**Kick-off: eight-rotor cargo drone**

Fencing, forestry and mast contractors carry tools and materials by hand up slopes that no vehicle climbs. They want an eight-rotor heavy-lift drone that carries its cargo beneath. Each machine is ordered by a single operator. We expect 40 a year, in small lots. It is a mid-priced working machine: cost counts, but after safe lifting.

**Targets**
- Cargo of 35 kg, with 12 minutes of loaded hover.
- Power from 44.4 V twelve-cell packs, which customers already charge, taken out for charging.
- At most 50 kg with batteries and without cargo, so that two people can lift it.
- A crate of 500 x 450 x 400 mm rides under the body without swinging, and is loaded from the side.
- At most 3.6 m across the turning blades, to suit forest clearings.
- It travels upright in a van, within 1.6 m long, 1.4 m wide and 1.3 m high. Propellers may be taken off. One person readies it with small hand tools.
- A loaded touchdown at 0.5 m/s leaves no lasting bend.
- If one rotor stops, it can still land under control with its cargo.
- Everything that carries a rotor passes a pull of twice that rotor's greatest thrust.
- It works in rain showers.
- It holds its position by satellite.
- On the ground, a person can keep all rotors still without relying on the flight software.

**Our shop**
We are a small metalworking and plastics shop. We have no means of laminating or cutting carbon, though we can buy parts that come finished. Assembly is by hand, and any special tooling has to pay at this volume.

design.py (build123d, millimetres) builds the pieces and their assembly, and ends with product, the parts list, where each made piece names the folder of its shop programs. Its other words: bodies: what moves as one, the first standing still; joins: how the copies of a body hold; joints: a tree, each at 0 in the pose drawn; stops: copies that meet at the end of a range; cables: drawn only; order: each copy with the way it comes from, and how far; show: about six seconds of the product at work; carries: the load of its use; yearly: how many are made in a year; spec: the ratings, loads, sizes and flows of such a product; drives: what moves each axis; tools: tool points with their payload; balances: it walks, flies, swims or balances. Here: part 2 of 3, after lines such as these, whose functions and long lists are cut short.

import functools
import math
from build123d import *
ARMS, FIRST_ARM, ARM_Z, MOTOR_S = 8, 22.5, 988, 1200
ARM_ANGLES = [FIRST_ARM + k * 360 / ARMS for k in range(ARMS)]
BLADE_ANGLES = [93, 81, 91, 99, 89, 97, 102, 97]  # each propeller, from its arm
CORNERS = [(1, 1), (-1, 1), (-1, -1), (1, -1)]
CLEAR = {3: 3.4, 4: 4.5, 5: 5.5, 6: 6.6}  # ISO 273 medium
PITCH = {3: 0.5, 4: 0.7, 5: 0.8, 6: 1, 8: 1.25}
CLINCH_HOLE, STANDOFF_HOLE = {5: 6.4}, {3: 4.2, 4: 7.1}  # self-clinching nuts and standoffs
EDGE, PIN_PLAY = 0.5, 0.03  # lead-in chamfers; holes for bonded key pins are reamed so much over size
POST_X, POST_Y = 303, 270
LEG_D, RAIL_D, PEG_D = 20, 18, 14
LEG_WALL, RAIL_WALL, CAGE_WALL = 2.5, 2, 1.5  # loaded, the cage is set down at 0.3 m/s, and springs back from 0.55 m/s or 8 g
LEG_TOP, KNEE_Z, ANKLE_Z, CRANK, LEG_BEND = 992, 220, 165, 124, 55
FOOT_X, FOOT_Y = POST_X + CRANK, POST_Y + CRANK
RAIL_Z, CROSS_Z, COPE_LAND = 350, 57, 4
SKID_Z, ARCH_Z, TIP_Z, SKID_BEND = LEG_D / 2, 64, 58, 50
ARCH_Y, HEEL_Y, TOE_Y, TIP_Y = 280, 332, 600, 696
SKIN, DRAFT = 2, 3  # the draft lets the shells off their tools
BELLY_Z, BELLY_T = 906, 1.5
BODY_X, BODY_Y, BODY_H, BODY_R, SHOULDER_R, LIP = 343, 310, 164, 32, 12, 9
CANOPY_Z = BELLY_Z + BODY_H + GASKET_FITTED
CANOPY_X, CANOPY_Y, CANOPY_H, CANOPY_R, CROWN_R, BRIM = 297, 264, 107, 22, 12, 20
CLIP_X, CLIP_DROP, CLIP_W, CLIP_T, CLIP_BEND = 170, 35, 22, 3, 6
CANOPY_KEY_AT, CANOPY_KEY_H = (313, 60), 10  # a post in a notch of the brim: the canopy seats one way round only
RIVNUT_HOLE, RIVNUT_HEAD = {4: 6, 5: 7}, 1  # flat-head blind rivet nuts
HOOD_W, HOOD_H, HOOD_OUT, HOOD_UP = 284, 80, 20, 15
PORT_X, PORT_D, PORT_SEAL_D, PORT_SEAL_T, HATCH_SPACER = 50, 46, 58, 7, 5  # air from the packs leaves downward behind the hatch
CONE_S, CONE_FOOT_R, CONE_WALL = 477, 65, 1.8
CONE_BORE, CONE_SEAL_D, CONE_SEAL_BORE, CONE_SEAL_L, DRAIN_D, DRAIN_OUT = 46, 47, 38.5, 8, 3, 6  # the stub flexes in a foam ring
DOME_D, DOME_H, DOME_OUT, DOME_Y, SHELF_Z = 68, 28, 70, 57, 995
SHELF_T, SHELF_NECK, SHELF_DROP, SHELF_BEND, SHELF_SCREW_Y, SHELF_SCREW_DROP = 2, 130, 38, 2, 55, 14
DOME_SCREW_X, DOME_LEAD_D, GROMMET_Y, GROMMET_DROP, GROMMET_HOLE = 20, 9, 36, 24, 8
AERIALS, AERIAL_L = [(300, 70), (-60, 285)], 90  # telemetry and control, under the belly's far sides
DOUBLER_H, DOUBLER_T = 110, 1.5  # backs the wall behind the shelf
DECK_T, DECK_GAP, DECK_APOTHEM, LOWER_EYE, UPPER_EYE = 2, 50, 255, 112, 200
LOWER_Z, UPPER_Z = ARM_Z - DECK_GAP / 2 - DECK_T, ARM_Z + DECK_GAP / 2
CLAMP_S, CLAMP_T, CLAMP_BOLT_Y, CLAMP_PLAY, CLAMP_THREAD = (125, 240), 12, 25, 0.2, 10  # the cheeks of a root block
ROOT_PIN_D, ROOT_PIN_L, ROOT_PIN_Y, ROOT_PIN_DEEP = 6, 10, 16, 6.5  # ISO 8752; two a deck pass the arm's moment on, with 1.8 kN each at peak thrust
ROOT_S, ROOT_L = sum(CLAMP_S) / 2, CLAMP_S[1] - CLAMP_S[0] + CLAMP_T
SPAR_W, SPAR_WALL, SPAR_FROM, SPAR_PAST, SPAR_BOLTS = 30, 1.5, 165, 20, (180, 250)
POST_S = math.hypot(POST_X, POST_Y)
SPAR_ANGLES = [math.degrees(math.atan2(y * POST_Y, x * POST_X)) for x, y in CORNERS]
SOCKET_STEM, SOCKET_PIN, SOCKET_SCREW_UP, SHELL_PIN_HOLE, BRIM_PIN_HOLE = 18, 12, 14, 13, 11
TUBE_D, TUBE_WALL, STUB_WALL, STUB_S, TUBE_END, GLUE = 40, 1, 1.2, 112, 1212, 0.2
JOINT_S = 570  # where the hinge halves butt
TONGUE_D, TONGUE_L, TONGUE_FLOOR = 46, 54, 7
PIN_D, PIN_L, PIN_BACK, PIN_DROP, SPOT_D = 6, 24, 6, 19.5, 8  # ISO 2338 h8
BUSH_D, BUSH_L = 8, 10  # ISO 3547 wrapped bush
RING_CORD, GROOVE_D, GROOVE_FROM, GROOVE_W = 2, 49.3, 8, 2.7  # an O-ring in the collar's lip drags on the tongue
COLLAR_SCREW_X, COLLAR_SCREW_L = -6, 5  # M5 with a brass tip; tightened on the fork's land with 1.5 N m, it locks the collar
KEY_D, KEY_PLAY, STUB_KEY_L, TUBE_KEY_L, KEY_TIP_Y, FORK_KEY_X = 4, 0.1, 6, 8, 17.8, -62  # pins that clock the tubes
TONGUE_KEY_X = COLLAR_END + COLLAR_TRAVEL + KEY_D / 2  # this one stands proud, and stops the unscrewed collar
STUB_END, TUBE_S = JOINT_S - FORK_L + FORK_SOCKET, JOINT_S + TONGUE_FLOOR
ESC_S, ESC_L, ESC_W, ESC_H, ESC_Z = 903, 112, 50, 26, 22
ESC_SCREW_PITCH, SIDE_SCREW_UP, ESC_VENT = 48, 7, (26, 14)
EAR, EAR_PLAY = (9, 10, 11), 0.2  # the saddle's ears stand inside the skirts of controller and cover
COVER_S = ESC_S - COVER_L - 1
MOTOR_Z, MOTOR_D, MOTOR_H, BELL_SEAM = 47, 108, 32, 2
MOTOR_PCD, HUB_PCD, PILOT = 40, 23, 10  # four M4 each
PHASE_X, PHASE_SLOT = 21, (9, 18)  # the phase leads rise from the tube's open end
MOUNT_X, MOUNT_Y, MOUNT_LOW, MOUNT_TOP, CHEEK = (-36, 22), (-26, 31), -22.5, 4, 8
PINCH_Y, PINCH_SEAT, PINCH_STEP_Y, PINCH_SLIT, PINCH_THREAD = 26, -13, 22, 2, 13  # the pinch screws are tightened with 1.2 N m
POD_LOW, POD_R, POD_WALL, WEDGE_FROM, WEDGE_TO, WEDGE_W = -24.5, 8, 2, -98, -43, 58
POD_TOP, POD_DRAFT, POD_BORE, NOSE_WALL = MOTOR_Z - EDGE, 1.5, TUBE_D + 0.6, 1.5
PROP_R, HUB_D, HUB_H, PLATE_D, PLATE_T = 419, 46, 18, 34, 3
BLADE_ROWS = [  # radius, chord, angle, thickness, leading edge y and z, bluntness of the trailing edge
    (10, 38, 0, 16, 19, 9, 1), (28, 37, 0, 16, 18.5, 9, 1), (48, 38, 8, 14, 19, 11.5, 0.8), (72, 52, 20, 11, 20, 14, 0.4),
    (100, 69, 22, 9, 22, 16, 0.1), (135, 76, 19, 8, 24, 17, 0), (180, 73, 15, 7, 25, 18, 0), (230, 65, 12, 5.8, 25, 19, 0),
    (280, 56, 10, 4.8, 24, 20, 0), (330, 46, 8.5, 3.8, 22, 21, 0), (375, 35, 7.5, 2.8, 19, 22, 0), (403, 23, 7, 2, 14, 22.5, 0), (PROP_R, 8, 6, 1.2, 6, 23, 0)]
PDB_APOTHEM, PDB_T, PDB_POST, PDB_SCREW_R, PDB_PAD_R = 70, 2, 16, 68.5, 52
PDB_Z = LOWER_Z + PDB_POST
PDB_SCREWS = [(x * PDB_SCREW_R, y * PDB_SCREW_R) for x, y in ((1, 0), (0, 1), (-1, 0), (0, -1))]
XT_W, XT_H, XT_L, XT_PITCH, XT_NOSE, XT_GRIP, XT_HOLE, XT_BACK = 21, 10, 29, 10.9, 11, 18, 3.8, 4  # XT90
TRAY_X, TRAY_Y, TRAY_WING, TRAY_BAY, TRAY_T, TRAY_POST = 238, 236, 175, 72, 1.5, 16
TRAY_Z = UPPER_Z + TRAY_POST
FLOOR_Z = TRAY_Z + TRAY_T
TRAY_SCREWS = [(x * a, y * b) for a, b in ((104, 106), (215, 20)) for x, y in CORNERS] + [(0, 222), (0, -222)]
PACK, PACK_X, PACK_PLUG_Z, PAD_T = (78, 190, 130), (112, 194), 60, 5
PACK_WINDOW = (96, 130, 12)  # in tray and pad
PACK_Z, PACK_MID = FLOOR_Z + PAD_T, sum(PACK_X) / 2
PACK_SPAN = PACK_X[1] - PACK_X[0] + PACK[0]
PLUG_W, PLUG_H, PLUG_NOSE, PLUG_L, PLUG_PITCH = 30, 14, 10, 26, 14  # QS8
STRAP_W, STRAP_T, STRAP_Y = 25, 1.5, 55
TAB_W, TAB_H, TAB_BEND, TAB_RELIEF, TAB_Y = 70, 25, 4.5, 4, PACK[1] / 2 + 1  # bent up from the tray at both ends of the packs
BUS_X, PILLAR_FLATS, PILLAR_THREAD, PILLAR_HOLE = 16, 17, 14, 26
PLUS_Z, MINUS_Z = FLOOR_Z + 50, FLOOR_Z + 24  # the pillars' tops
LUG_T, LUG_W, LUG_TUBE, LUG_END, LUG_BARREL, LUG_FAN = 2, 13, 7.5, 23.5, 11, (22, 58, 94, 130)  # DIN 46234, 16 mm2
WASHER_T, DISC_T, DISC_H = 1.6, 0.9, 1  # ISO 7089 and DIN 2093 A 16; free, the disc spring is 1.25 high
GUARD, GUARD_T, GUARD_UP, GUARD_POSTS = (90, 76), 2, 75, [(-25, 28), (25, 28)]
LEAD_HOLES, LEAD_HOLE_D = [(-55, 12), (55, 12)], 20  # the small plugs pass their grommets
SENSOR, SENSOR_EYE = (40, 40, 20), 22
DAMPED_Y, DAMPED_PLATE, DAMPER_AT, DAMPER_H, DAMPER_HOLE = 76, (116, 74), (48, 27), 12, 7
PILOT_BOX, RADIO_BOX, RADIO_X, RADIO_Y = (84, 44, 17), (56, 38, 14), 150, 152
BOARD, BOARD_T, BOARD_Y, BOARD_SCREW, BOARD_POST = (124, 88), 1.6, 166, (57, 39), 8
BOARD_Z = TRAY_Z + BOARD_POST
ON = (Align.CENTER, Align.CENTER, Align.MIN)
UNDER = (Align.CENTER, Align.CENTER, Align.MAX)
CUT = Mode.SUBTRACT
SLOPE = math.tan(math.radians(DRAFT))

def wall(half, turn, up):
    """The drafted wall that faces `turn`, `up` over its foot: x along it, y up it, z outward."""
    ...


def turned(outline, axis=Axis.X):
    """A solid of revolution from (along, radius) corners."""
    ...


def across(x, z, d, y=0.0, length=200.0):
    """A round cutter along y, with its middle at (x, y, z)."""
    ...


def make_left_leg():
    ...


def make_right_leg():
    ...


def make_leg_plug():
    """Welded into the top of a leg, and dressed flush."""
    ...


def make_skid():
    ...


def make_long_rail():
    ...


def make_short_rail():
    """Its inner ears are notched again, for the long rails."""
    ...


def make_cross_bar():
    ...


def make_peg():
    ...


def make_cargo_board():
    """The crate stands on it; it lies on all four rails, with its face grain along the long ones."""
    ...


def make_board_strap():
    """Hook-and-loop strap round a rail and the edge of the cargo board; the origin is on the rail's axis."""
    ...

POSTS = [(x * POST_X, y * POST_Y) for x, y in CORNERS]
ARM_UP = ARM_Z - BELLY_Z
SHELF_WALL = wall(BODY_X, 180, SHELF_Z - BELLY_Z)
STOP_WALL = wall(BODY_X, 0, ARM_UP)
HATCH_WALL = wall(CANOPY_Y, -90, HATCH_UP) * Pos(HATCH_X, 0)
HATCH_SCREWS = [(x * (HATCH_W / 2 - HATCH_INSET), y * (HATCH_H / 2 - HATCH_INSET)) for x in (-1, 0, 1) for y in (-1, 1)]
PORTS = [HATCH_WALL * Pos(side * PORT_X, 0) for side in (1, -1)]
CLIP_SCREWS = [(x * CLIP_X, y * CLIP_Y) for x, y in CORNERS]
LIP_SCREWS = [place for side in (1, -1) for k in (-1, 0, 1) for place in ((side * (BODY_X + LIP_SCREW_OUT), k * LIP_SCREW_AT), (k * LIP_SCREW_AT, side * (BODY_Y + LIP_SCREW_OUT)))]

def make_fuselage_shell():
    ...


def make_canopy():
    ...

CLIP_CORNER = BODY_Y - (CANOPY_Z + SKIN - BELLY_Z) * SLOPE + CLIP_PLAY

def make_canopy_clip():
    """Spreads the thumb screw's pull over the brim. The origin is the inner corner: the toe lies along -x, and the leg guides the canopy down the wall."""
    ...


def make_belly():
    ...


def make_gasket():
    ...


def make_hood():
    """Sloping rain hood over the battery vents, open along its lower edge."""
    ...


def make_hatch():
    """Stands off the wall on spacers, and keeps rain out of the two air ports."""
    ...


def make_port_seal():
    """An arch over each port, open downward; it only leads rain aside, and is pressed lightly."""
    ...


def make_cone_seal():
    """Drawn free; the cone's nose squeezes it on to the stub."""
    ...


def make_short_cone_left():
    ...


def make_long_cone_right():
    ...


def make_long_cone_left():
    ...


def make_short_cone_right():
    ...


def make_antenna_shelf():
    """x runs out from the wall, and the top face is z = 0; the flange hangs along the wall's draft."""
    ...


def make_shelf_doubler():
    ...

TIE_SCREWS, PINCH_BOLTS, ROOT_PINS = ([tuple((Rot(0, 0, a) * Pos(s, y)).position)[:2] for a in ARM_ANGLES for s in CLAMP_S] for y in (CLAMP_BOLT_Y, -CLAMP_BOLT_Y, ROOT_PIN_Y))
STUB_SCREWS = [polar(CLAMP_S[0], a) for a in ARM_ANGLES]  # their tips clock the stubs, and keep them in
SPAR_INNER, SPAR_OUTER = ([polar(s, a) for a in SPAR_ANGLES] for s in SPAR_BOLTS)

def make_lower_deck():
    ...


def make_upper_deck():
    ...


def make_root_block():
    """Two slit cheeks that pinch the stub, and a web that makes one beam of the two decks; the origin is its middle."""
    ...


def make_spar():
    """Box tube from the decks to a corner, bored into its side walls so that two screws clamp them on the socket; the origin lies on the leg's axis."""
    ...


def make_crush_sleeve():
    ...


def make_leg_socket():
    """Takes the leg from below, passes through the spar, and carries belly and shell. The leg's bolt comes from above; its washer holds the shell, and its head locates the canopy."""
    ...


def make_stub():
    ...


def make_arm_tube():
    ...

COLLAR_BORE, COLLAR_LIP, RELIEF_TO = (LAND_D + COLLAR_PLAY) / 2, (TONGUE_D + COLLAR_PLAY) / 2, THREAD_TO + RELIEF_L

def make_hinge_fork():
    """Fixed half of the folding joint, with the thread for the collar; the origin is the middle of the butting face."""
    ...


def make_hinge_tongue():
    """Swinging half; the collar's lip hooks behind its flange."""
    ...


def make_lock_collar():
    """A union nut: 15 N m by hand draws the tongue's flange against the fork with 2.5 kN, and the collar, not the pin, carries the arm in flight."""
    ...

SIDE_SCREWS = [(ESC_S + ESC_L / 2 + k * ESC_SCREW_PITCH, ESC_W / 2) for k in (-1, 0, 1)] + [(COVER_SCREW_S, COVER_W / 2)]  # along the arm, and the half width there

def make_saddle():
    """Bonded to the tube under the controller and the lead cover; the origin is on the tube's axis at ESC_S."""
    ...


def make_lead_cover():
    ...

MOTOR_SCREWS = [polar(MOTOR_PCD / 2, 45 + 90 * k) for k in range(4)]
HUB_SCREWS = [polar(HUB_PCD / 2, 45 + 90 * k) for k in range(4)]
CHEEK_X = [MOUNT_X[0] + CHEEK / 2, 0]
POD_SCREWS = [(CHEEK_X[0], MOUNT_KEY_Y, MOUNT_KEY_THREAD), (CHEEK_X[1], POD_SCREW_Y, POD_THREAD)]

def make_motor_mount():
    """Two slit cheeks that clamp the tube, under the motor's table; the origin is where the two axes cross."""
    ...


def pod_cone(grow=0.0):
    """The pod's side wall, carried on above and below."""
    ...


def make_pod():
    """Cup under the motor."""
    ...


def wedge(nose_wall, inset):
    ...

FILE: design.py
def make_pod_wedge():
    """Fairing that runs from the pod down to the tube."""
    with BuildPart() as fairing:
        add(wedge(NOSE_WALL, 0))
        add([wedge(0, POD_WALL), pod_cone()], mode=CUT)
    return fairing.part


def make_hub_plate():
    with BuildPart() as plate:
        Cylinder(PLATE_D / 2, PLATE_T, align=ON)
        chamfer(plate.edges().group_by(Axis.Z)[-1], 1)
        Hole(PILOT / 4)
        with Locations(HUB_SCREWS):
            Hole(CLEAR[4] / 2)
    return plate.part


# ---------------------------------------------------------------- electrics that are made here
def flat(outline, holes, thickness):
    with BuildPart() as plate:
        with BuildSketch():
            add(outline)
            for places, d in holes:
                with Locations(places):
                    Circle(d / 2, mode=CUT)
        extrude(amount=thickness)
    return plate.part


BOARD_SCREWS = [(x * BOARD_SCREW[0], y * BOARD_SCREW[1]) for x, y in CORNERS]
DAMPERS = [(x * DAMPER_AT[0], y * DAMPER_AT[1]) for x, y in CORNERS]
PILLARS = [(-BUS_X, 0), (BUS_X, 0)]
PILLAR_Z = PDB_Z + PDB_T


TAB_ROOT = TAB_Y - TAB_BEND  # where the bend begins


def tray_plan(tab):
    """The tray in the flat, with a window at each end of the packs, into which its tab reaches by `tab`."""
    window = TAB_H + 3 * TAB_RELIEF
    with BuildSketch() as plan:
        Rectangle(2 * TRAY_X + 6, 2 * TRAY_WING)
        Rectangle(2 * TRAY_BAY, 2 * TRAY_Y)
        fillet(plan.vertices(), 12)
        with Locations([(x * PACK_MID, y * (TAB_ROOT - TAB_RELIEF + window / 2)) for x, y in CORNERS]):
            RectangleRounded(TAB_W + 2 * TAB_RELIEF, window, TAB_RELIEF / 4, mode=CUT)
        with Locations([(side * PACK_MID, 0) for side in (1, -1)]):
            Rectangle(TAB_W, 2 * (TAB_ROOT + tab))
            RectangleRounded(*PACK_WINDOW, mode=CUT)
        with Locations([(side * PACK_MID, -RADIO_Y + 2) for side in (1, -1)]):
            RectangleRounded(140, 28, 12, mode=CUT)
        with Locations([(x * PACK_MID + side * (PACK_SPAN + STRAP_T) / 2, y * STRAP_Y) for x, y in CORNERS for side in (1, -1)]):
            SlotOverall(STRAP_W + 6, 4, rotation=90, mode=CUT)
        with Locations((0, BOARD_Y), (0, -BOARD_Y)):
            RectangleRounded(90, 60, 12, mode=CUT)
        for places, d in ((TRAY_SCREWS, CLEAR[4]), (PILLARS, PILLAR_HOLE), (LEAD_HOLES, LEAD_HOLE_D), (GUARD_POSTS, CLEAR[5]),
                          ([(x, y + DAMPED_Y) for x, y in DAMPERS], DAMPER_HOLE), ([(x, y + BOARD_Y) for x, y in BOARD_SCREWS], STANDOFF_HOLE[3])):
            with Locations(places):
                Circle(d / 2, mode=CUT)
    return plan.sketch


def make_tray():
    with BuildPart() as tray:
        extrude(tray_plan(0), TRAY_T)
        for x, y in CORNERS:
            with BuildSketch(Plane((x * PACK_MID, y * TAB_ROOT, TRAY_T + TAB_BEND), x_dir=(0, y, 0), z_dir=(y, 0, 0))):
                Circle(TAB_BEND + TRAY_T)
                Circle(TAB_BEND, mode=CUT)
                Rectangle(2 * TAB_BEND, 2 * TAB_BEND, align=(Align.MIN, Align.MAX), mode=Mode.INTERSECT)
                with Locations((TAB_BEND, 0)):
                    Rectangle(TRAY_T, TAB_H - TAB_BEND, align=(Align.MIN, Align.MIN))
            extrude(amount=TAB_W / 2, both=True)
    return tray.part


def make_battery_pad():
    with BuildSketch() as plan:
        RectangleRounded(PACK_SPAN - 8, PACK[1] - 22, 6)
        RectangleRounded(*PACK_WINDOW, mode=CUT)
    return flat(plan.sketch, [([(x - PACK_MID, y) for x, y in TRAY_SCREWS if x > PACK_MID], 10)], PAD_T)


def make_damped_plate():
    with BuildSketch() as plan:
        RectangleRounded(*DAMPED_PLATE, 10)
    return flat(plan.sketch, [(DAMPERS, DAMPER_HOLE)], TRAY_T)


def make_bus_guard():
    """Keeps hands and tools off the live pillars while the packs are changed."""
    with BuildSketch() as plan:
        RectangleRounded(*GUARD, 8)
    return flat(plan.sketch, [(GUARD_POSTS, CLEAR[5])], GUARD_T)


def pillar(length):
    """Hexagon bar, so that a spanner holds it while its bolt is turned; the foot is soldered on its pad, and the screw there only backs the solder."""
    return spacer(PILLAR_FLATS, length, 8, PILLAR_THREAD)


def make_plus_pillar():
    return pillar(PLUS_Z - PILLAR_Z)


def make_minus_pillar():
    return pillar(MINUS_Z - PILLAR_Z)


def make_power_board():
    with BuildSketch() as plan:
        RegularPolygon(PDB_APOTHEM, ARMS, major_radius=False)
    pins = [tuple((Rot(0, 0, a) * Pos(PDB_PAD_R, side * XT_PITCH / 2)).position)[:2] for a in ARM_ANGLES for side in (1, -1)]
    return flat(plan.sketch, [(PDB_SCREWS, 4.3), (PILLARS, 8.4), (pins, XT_HOLE)], PDB_T)


def make_supply_board():
    with BuildSketch() as plan:
        Rectangle(*BOARD)
    return flat(plan.sketch, [(BOARD_SCREWS, 3.2)], BOARD_T)


# ---------------------------------------------------------------- bought units
BASE_T, BOSS_H, SHAFT_D, BEARING_D, BEARING_W, BEARING_Z = 3, 8, 12, 24, 6, (3, 16)  # 6901 bearings
STATOR_D, STATOR_Z, STATOR_H, TEETH, POLES, BELL_WALL = 100, 12, 10, 36, 42, 1.5
NECK_D, HUB_THREAD, PLUG_TIGHT = 30, 8, 0.04


def make_motor_base():
    neck_top = BEARING_Z[1] + BEARING_W
    with BuildPart() as base:
        add(turned([(0, 9), (0, MOTOR_D / 2), (BASE_T, MOTOR_D / 2), (BASE_T, MOTOR_PCD / 2 + 6), (BOSS_H, MOTOR_PCD / 2 + 6), (BOSS_H, NECK_D / 2), (neck_top, NECK_D / 2), (neck_top, BEARING_D / 2),
                    (BEARING_Z[1], BEARING_D / 2), (BEARING_Z[1], 10.5), (BEARING_Z[0] + BEARING_W, 10.5), (BEARING_Z[0] + BEARING_W, BEARING_D / 2), (BEARING_Z[0], BEARING_D / 2), (BEARING_Z[0], 9)], Axis.Z))
        with BuildSketch():
            with Locations(MOTOR_SCREWS):
                Circle(4 / 2)
            with Locations((PHASE_X, 0)):
                SlotOverall(*PHASE_SLOT[::-1], rotation=90)
            with PolarLocations(39, 8, 22.5):
                Circle(9)
        extrude(amount=BOSS_H, mode=CUT)
    return base.part


def make_motor_stator():
    """Laminated yoke on its spokes, and a coil on each tooth."""
    with BuildPart() as stator:
        with BuildSketch(Plane.XY.offset(STATOR_Z)):
            Circle(39)
            Circle(35, mode=CUT)
            Circle(NECK_D / 2 + 3)
            with PolarLocations(26, 6):
                Rectangle(22, 5)
            with PolarLocations(STATOR_D / 2 - 6, TEETH):
                Rectangle(12, 3.5)
            Circle(NECK_D / 2, mode=CUT)
        extrude(amount=STATOR_H)
        with Locations((0, 0, STATOR_Z + STATOR_H / 2)), PolarLocations(STATOR_D / 2 - 6, TEETH):
            Box(9, 6.2, STATOR_H + 6)
    return stator.part


def make_motor_bearing():
    return turned([(0, SHAFT_D / 2), (0, 8), (0.4, 8), (0.4, 10), (0, 10), (0, BEARING_D / 2), (BEARING_W, BEARING_D / 2), (BEARING_W, 10), (BEARING_W - 0.4, 10), (BEARING_W - 0.4, 8), (BEARING_W, 8), (BEARING_W, SHAFT_D / 2)], Axis.Z)


def make_motor_bell():
    """Bell, magnets and shaft, with the propeller's pilot on top."""
    rim, roof, shaft = MOTOR_D / 2, MOTOR_H - 2.5, SHAFT_D / 2 - 0.02
    seam = [(MOTOR_H - BELL_SEAM - down, rim - deep) for down, deep in ((0, 0), (0, 0.7), (1, 0.7), (1, 0))]  # between the cap and the magnets' ring
    with BuildPart() as bell:
        add(turned([(MOTOR_H + 5, 0), (MOTOR_H + 5, PILOT / 2 - EDGE), (MOTOR_H + 5 - EDGE, PILOT / 2), (MOTOR_H, PILOT / 2), (MOTOR_H, rim - 1.5), (MOTOR_H - 1.5, rim), *seam, (BASE_T + 1, rim), (BASE_T + 1, rim - BELL_WALL),
                    (roof, rim - BELL_WALL), (roof, 17), (MOTOR_H - HUB_THREAD - 1, 17), (MOTOR_H - HUB_THREAD - 1, 7.5), (BEARING_Z[1] + BEARING_W + 0.05, 7.5), (BEARING_Z[1] + BEARING_W + 0.05, shaft),
                    (BEARING_Z[0] - 0.05, shaft), (BEARING_Z[0] - 0.05, 7.5), (1, 7.5), (1, 0)], Axis.Z))
        with Locations((0, 0, STATOR_Z + STATOR_H / 2)), PolarLocations(STATOR_D / 2 + 1.7, POLES):
            Box(2.4, 6, STATOR_H + 2)
        with Locations([(x, y, MOTOR_H) for x, y in HUB_SCREWS]):
            Cylinder(4 / 2, HUB_THREAD, align=UNDER, mode=CUT)
    return bell.part


def aerofoil(radius, chord, angle, thick, lead_y, lead_z, blunt, hand):
    """One section of the blade that lies along +x; hand 1 turns anticlockwise, seen from above."""
    c, s = math.cos(math.radians(angle)), math.sin(math.radians(angle))
    camber, tail = 0.05 * chord * (1 - blunt), 0.4 + 0.1 * thick * blunt

    def place(u, v):
        return Vector(radius, hand * (lead_y - u * chord * c - v * s), lead_z - u * chord * s + v * c)

    sides = [Edge.make_bezier(place(0, 0), place(0, side * thick * (0.85 - 0.2 * blunt)), place(0.5 + 0.45 * blunt, 2 * camber + side * thick * (0.3 + 0.3 * blunt)), place(1, side * tail)) for side in (1, -1)]
    return Wire([*sides, Edge.make_line(place(1, tail), place(1, -tail))])


def make_propeller(hand):
    blade = Solid.make_loft([aerofoil(*row, hand) for row in BLADE_ROWS])
    with BuildPart() as propeller:
        Cylinder(HUB_D / 2, HUB_H, align=ON)
        with PolarLocations(0, 2):
            add(blade)
        with Locations((0, 0, HUB_H)):
            Hole(PILOT / 2 + 0.03)
            with Locations(HUB_SCREWS):
                Hole(4.2 / 2)
    return propeller.part


def make_speed_controller():
    with BuildPart() as case:
        with BuildSketch():
            RectangleRounded(ESC_L, ESC_W, 4)
        extrude(amount=ESC_H)
        chamfer(case.edges().group_by(Axis.Z)[-1], 3.5)
        with Locations((0, 0, ESC_H)):
            with GridLocations(0, 5, 1, 5):
                Box(ESC_L, 2.4, 10, mode=CUT)  # cooling fins
            with GridLocations(0, 30, 1, 2):
                Box(ESC_L - 28, 2.4, 10, mode=CUT)
        with BuildSketch():
            RectangleRounded(ESC_L - 2 * SKIN, ESC_W - 2 * SKIN, 1)  # the skirt, under the potting
        extrude(amount=EAR[2], mode=CUT)
        with Locations((ESC_L / 2, 0)):
            Box(ESC_L / 2, *ESC_VENT, align=ON, mode=CUT)
        add([across(k * ESC_SCREW_PITCH, SIDE_SCREW_UP, CLEAR[3]) for k in (-1, 0, 1)], mode=CUT)
    return case.part


def make_antenna():
    with BuildPart() as antenna:
        with BuildSketch(Plane.XZ):
            with BuildLine():
                Polyline((0, DOME_H), (0, 0), (DOME_D / 2, 0), (DOME_D / 2, 7), (DOME_D / 2 - 3, 9))
                Spline((DOME_D / 2 - 3, 9), (DOME_D / 2 - 12, DOME_H - 4), (0, DOME_H), tangents=((-0.15, 1), (-1, 0)))
            make_face()
        revolve(axis=Axis.Z)
        Cylinder(3.5, 6, align=UNDER)  # gland of its lead
        with GridLocations(2 * DOME_SCREW_X, 0, 2, 1):
            Cylinder(3 / 2, 7, align=ON, mode=CUT)
    return antenna.part


def make_battery():
    """Twelve-cell pack with its socket on the -y face."""
    with BuildPart() as pack:
        Box(*PACK, align=ON)
        fillet(pack.edges().filter_by(Axis.Z), 6)
        with Locations((0, -PACK[1] / 2, PACK_PLUG_Z)):
            Box(PLUG_W - 4, 2 * PLUG_NOSE, PLUG_H - 4, mode=CUT)
    return pack.part


def make_battery_plug():
    with BuildPart() as plug:
        Box(PLUG_W, PLUG_L, PLUG_H, align=(Align.CENTER, Align.MAX, Align.CENTER))
        chamfer(plug.edges().filter_by(Axis.Y), 2)
        Box(PLUG_W - 4, PLUG_NOSE, PLUG_H - 4 + PLUG_TIGHT, align=(Align.CENTER, Align.MIN, Align.CENTER))
    return plug.part


def make_strap():
    """Hook-and-loop strap round two packs and the tray; z = 0 is the tray's underside."""
    high = TRAY_T + PAD_T + PACK[2]
    with BuildPart() as strap:
        with BuildSketch(Plane.XZ):
            with Locations((0, high / 2)):
                RectangleRounded(PACK_SPAN + 2 * STRAP_T, high + 2 * STRAP_T, STRAP_T)
                Rectangle(PACK_SPAN, high, mode=CUT)
        extrude(amount=STRAP_W / 2, both=True)
    return strap.part


def make_arm_socket():
    with BuildPart() as socket:
        Box(XT_L, XT_W, XT_H, align=(Align.MIN, Align.CENTER, Align.MIN))
        with Locations((XT_L, 0, XT_H / 2)):
            Box(2 * XT_NOSE, XT_W - 2, XT_H - 2, mode=CUT)
        with Locations((XT_BACK, 0)), GridLocations(0, XT_PITCH, 1, 2):
            Cylinder(XT_HOLE / 2 - 0.15, PDB_T + 1, align=UNDER)
    return socket.part


def make_arm_plug():
    with BuildPart() as plug:
        Box(XT_GRIP, XT_W, XT_H, align=(Align.MIN, Align.CENTER, Align.CENTER))
        chamfer(plug.edges().filter_by(Axis.X).group_by(Axis.Y)[0], 2.5)
        Box(XT_NOSE, XT_W - 2, XT_H - 2 + PLUG_TIGHT, align=(Align.MAX, Align.CENTER, Align.CENTER))
    return plug.part


def spacer(flats, length, thread, deep):
    """Hexagon post, tapped at both ends."""
    with BuildPart() as post:
        with BuildSketch():
            RegularPolygon(flats / 2, 6, major_radius=False)
        extrude(amount=length)
        Cylinder(thread / 2, deep, align=ON, mode=CUT)
        with Locations((0, 0, length)):
            Cylinder(thread / 2, deep, align=UNDER, mode=CUT)
    return post.part


def make_current_sensor():
    with BuildPart() as sensor:
        Box(*SENSOR, align=ON)
        fillet(sensor.edges().filter_by(Axis.Z), 6)
        Hole(SENSOR_EYE / 2)
    return sensor.part


def make_flight_controller():
    with BuildPart() as unit:
        Box(*PILOT_BOX, align=ON)
        with Locations((0, 0, PILOT_BOX[2])):
            Box(38, 38, 20, align=ON)  # inertial sensors and barometers
        fillet(unit.edges().filter_by(Axis.Z), 3)
    return unit.part


def make_radio():
    with BuildPart() as unit:
        Box(*RADIO_BOX, align=ON)
        fillet(unit.edges().filter_by(Axis.Z), 3)
    return unit.part


def make_aerial():
    """Rubber whip on a hollow M6 stud; z = 0 is the panel's front."""
    return turned([(-11, 0), (-11, 3), (0, 3), (0, 7), (10, 7), (16, 4.5), (AERIAL_L - 2, 3.5), (AERIAL_L, 2), (AERIAL_L, 0)], Axis.Z)


def make_damper():
    """Silicone ball with a groove for a plate at each end; z = 0 is the lower plate's top."""
    neck, top = DAMPER_HOLE / 2, DAMPER_H + TRAY_T
    return turned([(-TRAY_T - 1.5, 2), (-TRAY_T - 1.5, neck + 0.5), (-TRAY_T, neck + 1.2), (-TRAY_T, neck), (0, neck), (0, 5), (DAMPER_H / 3, 7), (2 * DAMPER_H / 3, 7), (DAMPER_H, 5), (DAMPER_H, neck),
                   (top, neck), (top, neck + 1.2), (top + 1.5, neck + 0.5), (top + 1.5, 2)], Axis.Z)


def make_lug():
    with BuildPart() as lug:
        Cylinder(LUG_W / 2, LUG_T, align=ON)
        Box(LUG_END - LUG_TUBE, 0.8 * LUG_TUBE, LUG_T, align=(Align.MIN, Align.CENTER, Align.MIN))
        with BuildSketch(Plane.YZ.offset(LUG_END)):
            with Locations((0, LUG_TUBE / 2 + 0.1)):
                Circle(LUG_TUBE / 2)
        extrude(amount=-LUG_BARREL)
        Hole(4.2)
    return lug.part


def make_disc_spring():
    """Drawn as tightened."""
    return turned([(0, 8), (DISC_T, 8), (DISC_H, 4.1), (DISC_H - DISC_T, 4.1)], Axis.Z)


def make_stop_button():
    """16 mm flush button with its contact block; z = 0 is the panel's front."""
    with BuildPart() as button:
        add(turned([(2.3, 0), (2.3, 6), (2, 6), (2, 8.2), (1.2, 9), (0, 9), (0, 8), (-15, 8), (-15, 7), (-26, 7), (-26, 0)], Axis.Z))
        with Locations((0, 0, -26)), GridLocations(4, 0, 3, 1):
            Box(0.5, 2.8, 7, align=UNDER)
    return button.part


def make_stop_button_nut():
    with BuildPart() as part:
        with BuildSketch(Plane.XY.offset(-SKIN)):
            RegularPolygon(18 / 2, 6, major_radius=False)
            Circle(16 / 2 + 0.04, mode=CUT)
        extrude(amount=-3)
    return part.part


def ring(bore, outside, length):
    return turned([(0, bore / 2), (0, outside / 2), (length, outside / 2), (length, bore / 2)], Axis.Z)


def make_grommet(hole, bore, panel):
    neck, rim, lip = hole / 2, hole / 2 + 2, bore / 2
    return turned([(1.8, lip), (1.8, rim - 1), (0, rim), (0, neck), (-panel, neck), (-panel, rim), (-panel - 1.8, rim - 1), (-panel - 1.8, lip)], Axis.Z)


def make_skid_plug():
    bore = LEG_D / 2 - CAGE_WALL
    with BuildPart() as plug:
        Cylinder(LEG_D / 2, 4, align=ON)
        fillet(plug.edges().group_by(Axis.Z)[-1], 2.5)
        Cylinder(bore - 1.5, 12, align=UNDER)
        with Locations([(0, 0, -z) for z in (4, 7, 10)]):
            Cylinder(bore + 0.25, 0.8)  # ribs that bend into the tube
        with Locations((0, 0, 2.6)):
            Cylinder(bore - 2.7, 15, align=UNDER, mode=CUT)
    return plug.part


def make_o_ring():
    with BuildPart() as o_ring:
        Torus((TONGUE_D + RING_CORD) / 2, RING_CORD / 2)
    return o_ring.part


def make_collar_screw():
    """Set screw with a brass tip, drawn slackened, so that the collar can turn; z = 0 is its outer end."""
    tip = 1 - COLLAR_SCREW_L
    with BuildPart() as part:
        add(turned([(-COLLAR_SCREW_L, 0), (-COLLAR_SCREW_L, 1.75), (tip, 1.75), (tip, 2.1), (tip + 0.4, 2.5), (-0.4, 2.5), (0, 2.1), (0, 0)], Axis.Z))
        with BuildSketch():
            RegularPolygon(2.5 / 2, 6, major_radius=False)
        extrude(amount=-2, mode=CUT)
    return part.part


def dowel(d, length):
    with BuildPart() as pin:
        Cylinder(d / 2, length, align=ON)
        chamfer(pin.edges().filter_by(GeomType.CIRCLE), d / 10)
    return pin.part


def make_spring_pin():
    """Drawn as driven in, with its slot along x."""
    with BuildPart() as pin:
        Cylinder(ROOT_PIN_D / 2, ROOT_PIN_L, align=ON)
        chamfer(pin.edges().filter_by(GeomType.CIRCLE), 0.6)
        Hole(ROOT_PIN_D / 2 - 1.2)
        Box(ROOT_PIN_D, 0.7, ROOT_PIN_L, align=(Align.MIN, Align.CENTER, Align.MIN), mode=CUT)
    return pin.part


CAP_HEAD = {3: 5.5, 4: 7, 5: 8.5, 6: 10, 8: 13}  # ISO 4762
BUTTON_HEAD = {3: (5.7, 1.65), 4: (7.6, 2.2), 5: (9.5, 2.75), 6: (10.5, 3.3)}  # ISO 7380
NUT = {3: (5.5, 4), 4: (7, 5), 6: (10, 7)}  # ISO 10511


def screw(d, length, button=False):
    head, high = BUTTON_HEAD[d] if button else (CAP_HEAD[d], d)
    crown = [(0.2 * high, head / 2), (0.7 * high, 0.39 * head), (high, 0.24 * head)] if button else [(0.9 * high, head / 2), (high, head / 2 - 0.1 * high)]
    with BuildPart() as part:
        add(turned([(-length, 0), (-length, 0.4 * d), (0.1 * d - length, d / 2), (0, d / 2), (0, head / 2), *crown, (high, 0)], Axis.Z))
        with BuildSketch(Plane.XY.offset(high)):
            RegularPolygon(0.3 * d if button else 0.4 * d, 6, major_radius=False)
        extrude(amount=-0.55 * high, mode=CUT)
    return part.part


def make_tapping_screw():
    with BuildPart() as part:
        add(turned([(-9.5, 0), (-9.5, 0.3), (-7.2, 1.45), (0, 1.45), (0, 2.75), (1.4, 2.75), (2.4, 1.8), (2.4, 0)], Axis.Z))
        with Locations((0, 0, 2.4)), PolarLocations(0, 2, angular_range=180):
            Box(2.8, 0.7, 2.4, mode=CUT)
    return part.part


def make_thumb_screw():
    with BuildPart() as part:
        add(turned([(-16, 0), (-16, 2), (-15.5, 2.5), (0, 2.5), (0, 5), (7.5, 5), (7.5, 9.5), (8, 10), (11, 10), (11.5, 9.5), (11.5, 0)], Axis.Z))
        with Locations((0, 0, 9.5)), PolarLocations(10, 30):
            Box(0.7, 0.7, 4, rotation=(0, 0, 45), mode=CUT)
    return part.part


def nut(d):
    flats, high = NUT[d]
    with BuildPart() as part:
        with BuildSketch():
            RegularPolygon(flats / 2, 6, major_radius=False)
        extrude(amount=0.74 * high)
        Cylinder(0.46 * flats, high, align=ON)
        Hole(d / 2)
    return part.part


def make_rivet_nut(d, head, deep, tapped):
    """Drawn before it is set; z = 0 is the sheet's front."""
    body, neck = RIVNUT_HOLE[d] / 2, d / 2 + 0.3
    return turned([(RIVNUT_HEAD, neck), (RIVNUT_HEAD, head / 2), (0, head / 2), (0, body), (-deep, body), (-deep, d / 2), (tapped - deep, d / 2), (tapped - deep, neck)], Axis.Z)


def make_clinch_nut():
    return turned([(-0.9, 2.5), (-0.9, CLINCH_HOLE[5] / 2), (0, CLINCH_HOLE[5] / 2), (0, 4.35), (2, 4.35), (2, 2.5)], Axis.Z)


# ---------------------------------------------------------------- places
FLIP, ONTO_X, ONTO_Y = Rot(180, 0, 0), Rot(0, 90, 0), Rot(-90, 0, 0)
ARM = [Pos(0, 0, ARM_Z) * Rot(0, 0, a) for a in ARM_ANGLES]
JOINT = [arm * Pos(JOINT_S, 0) for arm in ARM]
POD = [arm * Pos(MOTOR_S, 0) for arm in ARM]
MOTOR = [pod * Pos(0, 0, MOTOR_Z) for pod in POD]
ROTOR = [motor * Rot(0, 0, a) for motor, a in zip(MOTOR, BLADE_ANGLES)]
HUB = [rotor * Pos(0, 0, MOTOR_H) for rotor in ROTOR]
SPAR = [Pos(0, 0, ARM_Z) * Rot(0, 0, a) * Pos(POST_S, 0) for a in SPAR_ANGLES]
SKID = [Pos(side * FOOT_X, 0) * Rot(0, 0, 90) for side in (1, -1)]
TIP_ANGLE = math.degrees(math.atan2(TIP_Z - SKID_Z, TIP_Y - TOE_Y))
SHELL, CANOPY = Pos(0, 0, BELLY_Z), Pos(0, 0, CANOPY_Z)
CLIPS = [Pos(x * CLIP_X, y * CLIP_CORNER, CANOPY_Z + SKIN) * Rot(0, 0, 90 * y) for x, y in CORNERS]
ROOF_Z, LEG_WASHER_T = BELLY_Z + BODY_H, 1.6
SHELF = Rot(0, 0, 180) * Pos(BODY_X - (SHELF_Z - BELLY_Z) * SLOPE, 0, SHELF_Z)
DOMES = [SHELF * Pos(DOME_OUT, side * DOME_Y) for side in (1, -1)]
PACKS = [Pos(side * x, 0, PACK_Z) for side in (1, -1) for x in PACK_X]
PILLAR_TOPS = [Pos(x, y, z) for (x, y), z in zip(PILLARS, (PLUS_Z, MINUS_Z))]
LUGS = [top * Pos(0, 0, k * LUG_T) * Rot(0, 0, -a if side > 0 else a - 180) for top, side in zip(PILLAR_TOPS, (-1, 1)) for k, a in enumerate(LUG_FAN)]
PILLAR_SEATS = [Pos(x, y, PDB_Z) * FLIP for x, y in PILLARS] + [top * Pos(0, 0, len(LUG_FAN) * LUG_T) for top in PILLAR_TOPS]
GUARD_Z = FLOOR_Z + GUARD_UP
XT_S = PDB_PAD_R - XT_BACK
DAMPED_Z = FLOOR_Z + DAMPER_H
RADIOS = [Pos(side * RADIO_X, RADIO_Y, FLOOR_Z) for side in (1, -1)]

if __name__ == "__main__":
    left_leg, right_leg, skid, long_rail, short_rail, cross_bar, peg = make_left_leg(), make_right_leg(), make_skid(), make_long_rail(), make_short_rail(), make_cross_bar(), make_peg()
    skid_plug, leg_plug, leg_socket, spar, root_block, port_seal = make_skid_plug(), make_leg_plug(), make_leg_socket(), make_spar(), make_root_block(), make_port_seal()
    cones = [make_short_cone_left(), make_long_cone_right(), make_long_cone_left(), make_short_cone_right()]
    stub, fork, tongue, collar, arm_tube = make_stub(), make_hinge_fork(), make_hinge_tongue(), make_lock_collar(), make_arm_tube()
    saddle, lead_cover, controller, mount, pod, hub_plate = make_saddle(), make_lead_cover(), make_speed_controller(), make_motor_mount(), make_pod(), make_hub_plate()
    base, stator, bearing, bell = make_motor_base(), make_motor_stator(), make_motor_bearing(), make_motor_bell()
    pod_wedge, clockwise, anticlockwise = make_pod_wedge(), make_propeller(-1), make_propeller(1)
    hinge_pin, stub_key, tube_key, bush, o_ring = dowel(PIN_D, PIN_L), dowel(KEY_D, STUB_KEY_L), dowel(KEY_D, TUBE_KEY_L), ring(PIN_D + 0.04, BUSH_D, BUSH_L), make_o_ring()
    battery, battery_plug, pad, strap, radio, aerial = make_battery(), make_battery_plug(), make_battery_pad(), make_strap(), make_radio(), make_aerial()
    lug, washer, disc_spring, tray_grommet = make_lug(), ring(8.4, 16, WASHER_T), make_disc_spring(), make_grommet(LEAD_HOLE_D, 15, TRAY_T)
    arm_socket, arm_plug, antenna, grommet, damper = make_arm_socket(), make_arm_plug(), make_antenna(), make_grommet(GROMMET_HOLE, 5, SKIN + SHELF_T), make_damper()
    sleeve, belly_post, guard_post = make_crush_sleeve(), spacer(8, LOWER_Z - BELLY_Z, 5, 14), spacer(10, GUARD_UP, 5, 14)
    root_pin, cone_seal, leg_washer, hatch_spacer = make_spring_pin(), make_cone_seal(), ring(6.4, 18, LEG_WASHER_T), ring(4.3, 8, HATCH_SPACER)
    deck_standoff, board_standoff, clinch_nut = ring(4, STANDOFF_HOLE[4], TRAY_POST), ring(3, STANDOFF_HOLE[3], BOARD_POST), make_clinch_nut()
    m3_8, m3_10, m4_8, m4_12, m4_14, m5_10, m5_12 = (screw(d, length, True) for d, length in ((3, 8), (3, 10), (4, 8), (4, 12), (4, 14), (5, 10), (5, 12)))
    m4_10, m4_25, m4_28, m5_35, m5_60, m5_65 = screw(4, 10), screw(4, 25), screw(4, 28), screw(5, 35), screw(5, 60), screw(5, 65)
    m6_90, m8_16, m8_22, tapping, thumb_screw, hatch_screw = screw(6, 90), screw(8, 16), screw(8, 22), make_tapping_screw(), make_thumb_screw(), screw(4, 20, True)
    collar_screw, board_strap = make_collar_screw(), make_board_strap()
    clip, clip_nut, hatch_nut, nuts = make_canopy_clip(), make_rivet_nut(5, 10, 12, 5.5), make_rivet_nut(4, 9, 10, 4.5), {d: nut(d) for d in NUT}
    assembly = Compound(children=[
        *[Pos(*POSTS[k]) * Rot(0, 0, 45 + 90 * k) * left_leg for k in (0, 2)],  # Left leg
        *[Pos(*POSTS[k]) * Rot(0, 0, 45 + 90 * k) * right_leg for k in (1, 3)],  # Right leg
        *[Pos(x, y, LEG_TOP) * leg_plug for x, y in POSTS],  # Leg plug
        *[Rot(0, 0, a) * Pos(POST_X, POST_Y, RAIL_Z) * Rot(0, 0, 180) * long_rail for a in (0, 180)],  # Long rail
        *[Rot(0, 0, a) * Pos(POST_X, -POST_Y, RAIL_Z) * Rot(0, 0, 90) * short_rail for a in (0, 180)],  # Short rail
        *[Pos(-FOOT_X, side * FOOT_Y, CROSS_Z) * cross_bar for side in (1, -1)],  # Cross bar
        *[place * skid for place in SKID],  # Skid
        *[Rot(0, 0, a) * Pos(-FOOT_X, 0, ARCH_Z) * Rot(90, 0, 0) * peg for a in (180, 0)],  # Peg
        *[place * Rot(0, 0, a) * Pos(TIP_Y, 0, TIP_Z) * Rot(0, 90 - TIP_ANGLE, 0) * skid_plug for place in SKID for a in (0, 180)],  # Skid plug
        Pos(0, 0, RAIL_Z + RAIL_D / 2) * make_cargo_board(),  # Cargo board-1
        *[Rot(0, 0, a) * Pos(half, 0, RAIL_Z) * board_strap for a, half in ((90, POST_Y), (270, POST_Y), (0, POST_X), (180, POST_X))],  # Board strap
        *[place * Pos(0, 0, -ARM_UP) * leg_socket for place in SPAR],  # Leg socket
        Pos(0, 0, BELLY_Z - BELLY_T) * make_belly(),  # Belly-1
        *[Pos(x, y, BELLY_Z) * belly_post for x, y in SPAR_INNER],  # Belly post
        *[Pos(x, y, BELLY_Z - BELLY_T) * FLIP * m5_10 for x, y in SPAR_INNER],  # Belly screw
        *[Pos(x, y, BELLY_Z - BELLY_T) * FLIP * aerial for x, y in AERIALS],  # Aerial
        *[Pos(x, y, BELLY_Z) * nuts[6] for x, y in AERIALS],  # Aerial nut
        Pos(0, 0, LOWER_Z) * make_lower_deck(),  # Lower deck-1
        *[Pos(x, y, LOWER_Z) * FLIP * clinch_nut for x, y in SPAR_OUTER],  # Deck nut
        *[Pos(x, y, LOWER_Z) * deck_standoff for x, y in PDB_SCREWS],  # Power board standoff
        *[place * spar for place in SPAR],  # Spar
        *[place * Pos(s - POST_S, 0, -DECK_GAP / 2) * sleeve for place in SPAR for s in SPAR_BOLTS],  # Crush sleeve
        *[place * Rot(0, 0, a) * Pos(0, SPAR_W / 2, SOCKET_SCREW_UP) * ONTO_Y * m5_10 for place in SPAR for a in (0, 180)],  # Socket screw

        *[Pos(x, y, ROOF_Z) * leg_washer for x, y in POSTS],  # Leg washer
        *[Pos(x, y, ROOF_Z + LEG_WASHER_T) * m6_90 for x, y in POSTS],  # Leg bolt
        *[arm * Pos(ROOT_S, 0) * root_block for arm in ARM],  # Root block
        *[Pos(x, y, LOWER_Z) * FLIP * m5_10 for x, y in TIE_SCREWS],  # Lower deck screw
        *[arm * Pos(s, ROOT_PIN_Y, ROOT_PIN_DEEP - DECK_GAP / 2) * FLIP * root_pin for arm in ARM for s in CLAMP_S],  # Lower root pin
        Pos(0, 0, UPPER_Z) * make_upper_deck(),  # Upper deck-1
        *[Pos(x, y, UPPER_Z) * deck_standoff for x, y in TRAY_SCREWS],  # Tray standoff
        *[Pos(x, y, UPPER_Z + DECK_T) * m5_10 for x, y in TIE_SCREWS + PINCH_BOLTS],  # Upper deck screw
        *[arm * Pos(s, ROOT_PIN_Y, DECK_GAP / 2 - ROOT_PIN_DEEP) * root_pin for arm in ARM for s in CLAMP_S],  # Upper root pin
        *[Pos(x, y, LOWER_Z + DECK_T) * FLIP * m5_35 for x, y in PINCH_BOLTS],  # Clamp bolt
        *[Pos(x, y, LOWER_Z) * FLIP * m5_10 for x, y in STUB_SCREWS],  # Stub screw
        *[Pos(x, y, UPPER_Z + DECK_T) * m5_60 for x, y in SPAR_OUTER],  # Deck bolt
        *[Pos(x, y, UPPER_Z + DECK_T) * m5_65 for x, y in SPAR_INNER],  # Spar bolt
        SHELL * make_fuselage_shell(),  # Fuselage shell-1
        *[Pos(x, y, BELLY_Z + SKIN) * m3_10 for x, y in LIP_SCREWS],  # Lip screw
        *[Pos(x, y, BELLY_Z - BELLY_T) * FLIP * nuts[3] for x, y in LIP_SCREWS],  # Lip nut
        *[arm * Pos(CONE_S, 0) * cones[0] for arm in ARM[0::4]],  # Short cone left
        *[arm * Pos(CONE_S, 0) * cones[1] for arm in ARM[1::4]],  # Long cone right
        *[arm * Pos(CONE_S, 0) * cones[2] for arm in ARM[2::4]],  # Long cone left
        *[arm * Pos(CONE_S, 0) * cones[3] for arm in ARM[3::4]],  # Short cone right
        *[arm * Pos(CONE_S - CONE_SEAL_L, 0) * ONTO_X * cone_seal for arm in ARM],  # Cone seal
        SHELF * make_antenna_shelf(),  # Antenna shelf-1
        *[place * antenna for place in DOMES],  # Antenna
        *[place * Pos(side * DOME_SCREW_X, 0, -SHELF_T) * FLIP * m3_8 for place in DOMES for side in (1, -1)],  # Antenna screw
        *[SHELL * SHELF_WALL * Pos(side * SHELF_SCREW_Y, -SHELF_SCREW_DROP, SHELF_T) * m4_12 for side in (1, -1)],  # Shelf screw
        SHELL * SHELF_WALL * Pos(0, -SHELF_SCREW_DROP, -SKIN - DOUBLER_T) * make_shelf_doubler(),  # Shelf doubler-1
        *[SHELL * SHELF_WALL * Pos(side * SHELF_SCREW_Y, -SHELF_SCREW_DROP, -SKIN - DOUBLER_T) * FLIP * nuts[4] for side in (1, -1)],  # Shelf nut
        *[SHELL * SHELF_WALL * Pos(side * GROMMET_Y, -GROMMET_DROP, SHELF_T) * grommet for side in (1, -1)],  # Grommet
        SHELL * STOP_WALL * make_stop_button(),  # Stop button-1
        SHELL * STOP_WALL * make_stop_button_nut(),  # Stop button nut-1
        Pos(0, 0, ROOF_Z) * make_gasket(),  # Gasket-1
        Pos(*CANOPY_KEY_AT, ROOF_Z) * spacer(7, CANOPY_KEY_H, 4, CANOPY_KEY_H / 2),  # Canopy key-1
        Pos(*CANOPY_KEY_AT, ROOF_Z - SKIN) * FLIP * screw(4, 6, True),  # Canopy key screw-1
        CANOPY * make_canopy(),  # Canopy-1
        CANOPY * wall(CANOPY_X, 180, HOOD_UP) * make_hood(),  # Vent hood-1
        *[CANOPY * HATCH_WALL * Pos(x, y) * hatch_nut for x, y in HATCH_SCREWS],  # Hatch nut
        *[CANOPY * place * port_seal for place in PORTS],  # Port seal
        *[CANOPY * HATCH_WALL * Pos(x, y, RIVNUT_HEAD) * hatch_spacer for x, y in HATCH_SCREWS],  # Hatch spacer
        CANOPY * HATCH_WALL * Pos(0, 0, RIVNUT_HEAD + HATCH_SPACER) * make_hatch(),  # Hatch-1
        *[CANOPY * HATCH_WALL * Pos(x, y, RIVNUT_HEAD + HATCH_SPACER + BELLY_T) * hatch_screw for x, y in HATCH_SCREWS],  # Hatch screw
        *[Pos(x, y, ROOF_Z) * clip_nut for x, y in CLIP_SCREWS],  # Clip nut
        *[place * clip for place in CLIPS],  # Canopy clip
        *[Pos(x, y, ROOF_Z + RIVNUT_HEAD) * thumb_screw for x, y in CLIP_SCREWS],  # Canopy screw
        *[arm * Pos(STUB_S, 0) * stub for arm in ARM],  # Stub
        *[joint * fork for joint in JOINT],  # Hinge fork
        *[joint * tongue for joint in JOINT],  # Hinge tongue
        *[joint * Pos(-PIN_BACK, -BUSH_L / 2, -PIN_DROP) * ONTO_Y * bush for joint in JOINT],  # Hinge bush
        *[joint * Pos(-PIN_BACK, -PIN_L / 2, -PIN_DROP) * ONTO_Y * hinge_pin for joint in JOINT],  # Hinge pin
        *[joint * Pos(FORK_KEY_X, KEY_TIP_Y) * ONTO_Y * stub_key for joint in JOINT],  # Stub key
        *[joint * Pos(TONGUE_KEY_X, KEY_TIP_Y) * ONTO_Y * tube_key for joint in JOINT],  # Tube key
        *[joint * Pos(GROOVE_FROM + GROOVE_W / 2, 0) * ONTO_X * o_ring for joint in JOINT],  # Collar ring
        *[joint * collar for joint in JOINT],  # Lock collar
        *[joint * Pos(COLLAR_SCREW_X, 0, COLLAR_BORE + COLLAR_SCREW_L) * collar_screw for joint in JOINT],  # Collar screw
        *[arm * Pos(TUBE_S, 0) * arm_tube for arm in ARM],  # Arm tube
        *[arm * Pos(ESC_S, 0) * saddle for arm in ARM],  # Saddle
        *[arm * Pos(ESC_S + ESC_L / 2, 0, ESC_Z) * controller for arm in ARM],  # Speed controller
        *[arm * Pos(COVER_S, 0, ESC_Z) * lead_cover for arm in ARM],  # Lead cover
        *[arm * Pos(s, 0, ESC_Z + SIDE_SCREW_UP) * Rot(0, 0, a) * Pos(0, half) * ONTO_Y * tapping for arm in ARM for a in (0, 180) for s, half in SIDE_SCREWS],  # Saddle screw
        *[place * mount for place in POD],  # Motor mount
        *[place * pod for place in POD],  # Pod
        *[place * pod_wedge for place in POD],  # Pod wedge
        *[place * Pos(x, PINCH_Y, PINCH_SEAT) * FLIP * m4_25 for place in POD for x in CHEEK_X],  # Pinch screw
        *[place * Pos(*POD_SCREWS[0][:2], POD_LOW) * FLIP * m4_14 for place in POD],  # Mount key screw
        *[place * Pos(*POD_SCREWS[1][:2], POD_LOW) * FLIP * m4_8 for place in POD],  # Pod screw
        *[place * Pos(x, y, -MOUNT_TOP) * FLIP * m4_10 for place in MOTOR for x, y in MOTOR_SCREWS],  # Motor screw
        *[place * base for place in MOTOR],  # Motor base
        *[place * stator for place in MOTOR],  # Motor stator
        *[place * Pos(0, 0, z) * bearing for place in MOTOR for z in BEARING_Z],  # Motor bearing
        *[place * bell for place in ROTOR],  # Motor bell
        *[place * clockwise for place in HUB[0::2]],  # Clockwise propeller
        *[place * anticlockwise for place in HUB[1::2]],  # Anticlockwise propeller
        *[place * Pos(0, 0, HUB_H) * hub_plate for place in HUB],  # Hub plate
        *[place * Pos(x, y, HUB_H + PLATE_T) * m4_28 for place in HUB for x, y in HUB_SCREWS],  # Propeller screw
        Pos(0, 0, PDB_Z) * make_power_board(),  # Power board-1
        *[Pos(x, y, PILLAR_Z) * m4_8 for x, y in PDB_SCREWS],  # Power board screw
        *[Rot(0, 0, a) * Pos(XT_S, 0, PILLAR_Z) * arm_socket for a in ARM_ANGLES],  # Arm socket
        *[Rot(0, 0, a) * Pos(XT_S + XT_L, 0, PILLAR_Z + XT_H / 2) * arm_plug for a in ARM_ANGLES],  # Arm plug
        Pos(*PILLARS[0], PILLAR_Z) * make_plus_pillar(),  # Plus pillar-1
        Pos(*PILLARS[1], PILLAR_Z) * make_minus_pillar(),  # Minus pillar-1
        *[seat * washer for seat in PILLAR_SEATS],  # Pillar washer
        *[seat * Pos(0, 0, WASHER_T) * disc_spring for seat in PILLAR_SEATS],  # Pillar disc spring
        *[seat * Pos(0, 0, WASHER_T + DISC_H) * m8_16 for seat in PILLAR_SEATS[:2]],  # Pillar screw
        Pos(0, 0, TRAY_Z) * make_tray(),  # Tray-1
        *[Pos(x, y, FLOOR_Z) * m4_8 for x, y in TRAY_SCREWS],  # Tray screw
        *[Pos(x, y, FLOOR_Z) * tray_grommet for x, y in LEAD_HOLES],  # Tray grommet
        Pos(*PILLARS[0], FLOOR_Z) * make_current_sensor(),  # Current sensor-1
        *[seat * Pos(0, 0, WASHER_T + DISC_H) * m8_22 for seat in PILLAR_SEATS[2:]],  # Pillar bolt
        *[place * lug for place in LUGS],  # Lug
        *[Pos(x, y, FLOOR_Z) * guard_post for x, y in GUARD_POSTS],  # Guard post
        *[Pos(x, y, TRAY_Z) * FLIP * m5_12 for x, y in GUARD_POSTS],  # Guard post screw
        Pos(0, 0, GUARD_Z) * make_bus_guard(),  # Bus guard-1
        *[Pos(x, y, GUARD_Z + GUARD_T) * m5_12 for x, y in GUARD_POSTS],  # Guard screw
        *[Pos(x, y + DAMPED_Y, FLOOR_Z) * damper for x, y in DAMPERS],  # Damper
        Pos(0, DAMPED_Y, DAMPED_Z) * make_damped_plate(),  # Damped plate-1
        Pos(0, DAMPED_Y, DAMPED_Z + TRAY_T) * make_flight_controller(),  # Flight controller-1
        *[Pos(x, y + BOARD_Y, TRAY_Z) * board_standoff for x, y in BOARD_SCREWS],  # Supply board standoff
        Pos(0, BOARD_Y, BOARD_Z) * make_supply_board(),  # Supply board-1
        *[Pos(x, y + BOARD_Y, BOARD_Z + BOARD_T) * m3_8 for x, y in BOARD_SCREWS],  # Supply board screw
        RADIOS[0] * radio,  # Telemetry radio-1
        RADIOS[1] * radio,  # Control receiver-1
        *[Rot(0, 0, a) * Pos(PACK_MID, 0, FLOOR_Z) * pad for a in (0, 180)],  # Battery pad
        *[place * battery for place in PACKS],  # Battery
        *[place * Pos(0, -PACK[1] / 2, PACK_PLUG_Z) * battery_plug for place in PACKS],  # Battery plug
        *[Pos(x * PACK_MID, y * STRAP_Y, TRAY_Z) * strap for x, y in CORNERS],  # Battery strap
    ])


# ---------------------------------------------------------------- product
UP, DOWN = [0, 0, 1], [0, 0, -1]
GLOSS, ANODISED = "black paint", "black anodised"


def at(place, x=0.0, y=0.0, z=0.0):
    return [round(v, 3) for v in (place * Pos(x, y, z)).position]


def way(place, x=0.0, y=0.0, z=0.0):
    return [round(v, 5) for v in (place * Pos(x, y, z)).position - place.position]


def copies(piece, count, group=0):
    """The names of `count` copies; for pieces that each arm has, `group` is the arm."""
    return [f"{piece}-{group * count + k + 1}" for k in range(count)]


def thread(d, start, end, male=False, pitch=None):
    return {"male": male, "d": d, "pitch": pitch or PITCH[d], "from": list(start), "to": list(end)}


def made(name, material, finish, **more):
    return {name: {"folder": name.lower().replace(" ", "_"), "material": material, "finish": finish, **more}}


def bought(name, material, finish, grams, **more):
    return {"bought": name, "material": material, "finish": finish, "grams": grams, **more}


def steel(size):
    return {"bought": size, "finish": "stainless steel"}


def black(size):
    return {"bought": size, "finish": "blackened steel"}


def post_threads(d, length, deep):
    return [thread(d, (0, 0, 0), (0, 0, deep)), thread(d, (0, 0, length), (0, 0, length - deep))]


MOTOR_NAME = "brushless outrunner motor 10010, 120 KV, 36N42P, 44.4 V, 63 A, 100 A peak"
STOP_NAME = "panel push button 16 mm, latching, flush, 3 A"
CONE_NAMES = ["Short cone left", "Long cone right", "Long cone left", "Short cone right"]
pieces = {
    **made("Left leg", "aluminium 6061-T6", GLOSS), **made("Right leg", "aluminium 6061-T6", GLOSS), **made("Skid", "aluminium 6061-T6", GLOSS),
    **made("Long rail", "aluminium 6061-T6", GLOSS), **made("Short rail", "aluminium 6061-T6", GLOSS), **made("Cross bar", "aluminium 6061-T6", GLOSS), **made("Peg", "aluminium 6061-T6", GLOSS),
    **made("Leg plug", "aluminium 6061-T6", GLOSS), **made("Leg socket", "aluminium 6061-T6", ANODISED), **made("Canopy clip", "aluminium 5052-H32", ANODISED),
    **made("Spar", "aluminium 6061-T6", "aluminium"), **made("Crush sleeve", "aluminium 6061-T6", "aluminium"), **made("Root block", "aluminium 6061-T6", "aluminium"),
    **made("Lower deck", "aluminium 6061-T6", ANODISED), **made("Upper deck", "aluminium 6061-T6", ANODISED), **made("Tray", "aluminium 6061-T6", ANODISED),
    **made("Damped plate", "aluminium 6061-T6", ANODISED), **made("Stub", "aluminium 7075-T6", ANODISED), **made("Arm tube", "aluminium 7075-T6", GLOSS),
    **made("Fuselage shell", "ABS", GLOSS), **made("Canopy", "ABS", GLOSS), **made("Belly", "ABS", GLOSS), **made("Hatch", "aluminium 5052-H32", GLOSS),
    **{name: entry for cone in CONE_NAMES for name, entry in made(cone, "PA12", GLOSS).items()},
    **made("Pod", "PC-ABS", GLOSS), **made("Pod wedge", "PC-ABS", GLOSS), **made("Vent hood", "PA12", "#2a2a26 paint"), **made("Saddle", "PA12", "black plastic"), **made("Lead cover", "PA12", "black plastic"),
    **made("Gasket", "foam", "black foam"), **made("Port seal", "foam", "black foam"), **made("Cone seal", "foam", "black foam"), **made("Battery pad", "foam", "black foam"), **made("Bus guard", "ABS V0", "black plastic"),
    **made("Antenna shelf", "aluminium 5052-H32", GLOSS), **made("Shelf doubler", "aluminium 6061-T6", "aluminium"),
    # The three parts of a coupling are hard anodised, with their reamed holes plugged; thread and lip are greased
    **made("Hinge fork", "aluminium 7075-T6", ANODISED), **made("Hinge tongue", "aluminium 7075-T6", ANODISED), **made("Lock collar", "aluminium 6061-T6", ANODISED),
    **made("Motor mount", "aluminium 6061-T6", "aluminium"), **made("Hub plate", "aluminium 6061-T6", "aluminium"),
    **made("Plus pillar", "copper", "tin"), **made("Minus pillar", "copper", "tin"),
    **made("Power board", "FR4", "green"), **made("Supply board", "FR4", "green"),
    "Motor base": bought(MOTOR_NAME, "aluminium", "dark grey paint", 110, threads=[thread(4, (x, y, 0), (x, y, BOSS_H)) for x, y in MOTOR_SCREWS]),
    "Motor stator": bought(MOTOR_NAME, "electrical steel and copper", "copper", 330),
    "Motor bearing": bought(MOTOR_NAME, "bearing steel", "steel", 10),
    "Motor bell": bought(MOTOR_NAME, "aluminium, steel and magnets", "#9a9a9c paint", 240, threads=[thread(4, (x, y, MOTOR_H), (x, y, MOTOR_H - HUB_THREAD)) for x, y in HUB_SCREWS]),
    "Clockwise propeller": bought("carbon propeller 33 x 11 inch, clockwise", "carbon laminate over foam", GLOSS, 150),
    "Anticlockwise propeller": bought("carbon propeller 33 x 11 inch, anticlockwise", "carbon laminate over foam", GLOSS, 150),
    "Speed controller": bought("sensorless brushless speed controller 120 A, 6 to 14 cells, opto-isolated pulse input, potted", "aluminium", ANODISED, 200),
    "Battery": bought("lithium polymer pack 12S 44.4 V 16 Ah 15C, with protection, balancer and thermistor", "lithium polymer", "dark grey plastic", 3850),
    "Battery plug": bought("QS8 anti-spark connector 150 A, 300 A peak", "gold-plated copper contacts in PA6", "yellow plastic", 25),
    "Battery strap": bought("hook-and-loop strap 25 mm", "webbing", "black fabric", 15, flexible=True),
    "Cargo board": bought("film-faced birch plywood board 624 x 558 x 9, cut to drawing", "birch plywood", "#5a4030 paint", 2100),
    "Board strap": bought("hook-and-loop strap 25 mm, short", "webbing", "black fabric", 4, flexible=True),
    "Collar screw": bought("set screw M5 x 5 with brass tip, hexagon socket", "mild steel", "blackened steel", 0.6, threads=[thread(5, (0, 0, 0), (0, 0, 1 - COLLAR_SCREW_L), True)]),
    "Arm socket": bought("XT90PW board socket 90 A", "PA6", "yellow plastic", 8), "Arm plug": bought("XT90 plug 90 A", "PA6", "yellow plastic", 8),
    "Current sensor": bought("Hall current sensor 800 A, 5 V", "PA6", "blue plastic", 55), "Lug": bought("bare ring terminal 16 mm2, M8", "copper, tinned", "tin", 4.5),
    "Pillar disc spring": bought("disc spring DIN 2093 A, 16 x 8.2 x 0.9, 1010 N", "stainless spring steel", "stainless steel", 1.05),
    "Guard post": bought("hexagon standoff M5 x 75, polyamide", "PA6", "white plastic", 7, threads=post_threads(5, GUARD_UP, 14)),
    "Flight controller": bought("flight controller module 5 V 3 W, two supply inputs, three inertial sensors, two barometers, eight pulse outputs", "aluminium", "orange plastic", 75),
    "Telemetry radio": bought("telemetry radio module 5 V 1 W", "aluminium", "aluminium", 45), "Control receiver": bought("control receiver module 5 V 0.5 W", "ABS", "black plastic", 25),
    "Aerial": bought("whip aerial on an M6 stud, with coaxial lead", "TPU over brass", "black plastic", 12, threads=[thread(6, (0, 0, 0), (0, 0, -11), True)]),
    "Antenna": bought("satellite antenna with receiver and compass, 68 mm dome, 5 V 0.5 W", "ASA", "white plastic", 60, threads=[thread(3, (x, 0, 0), (x, 0, 7)) for x in (-DOME_SCREW_X, DOME_SCREW_X)]),
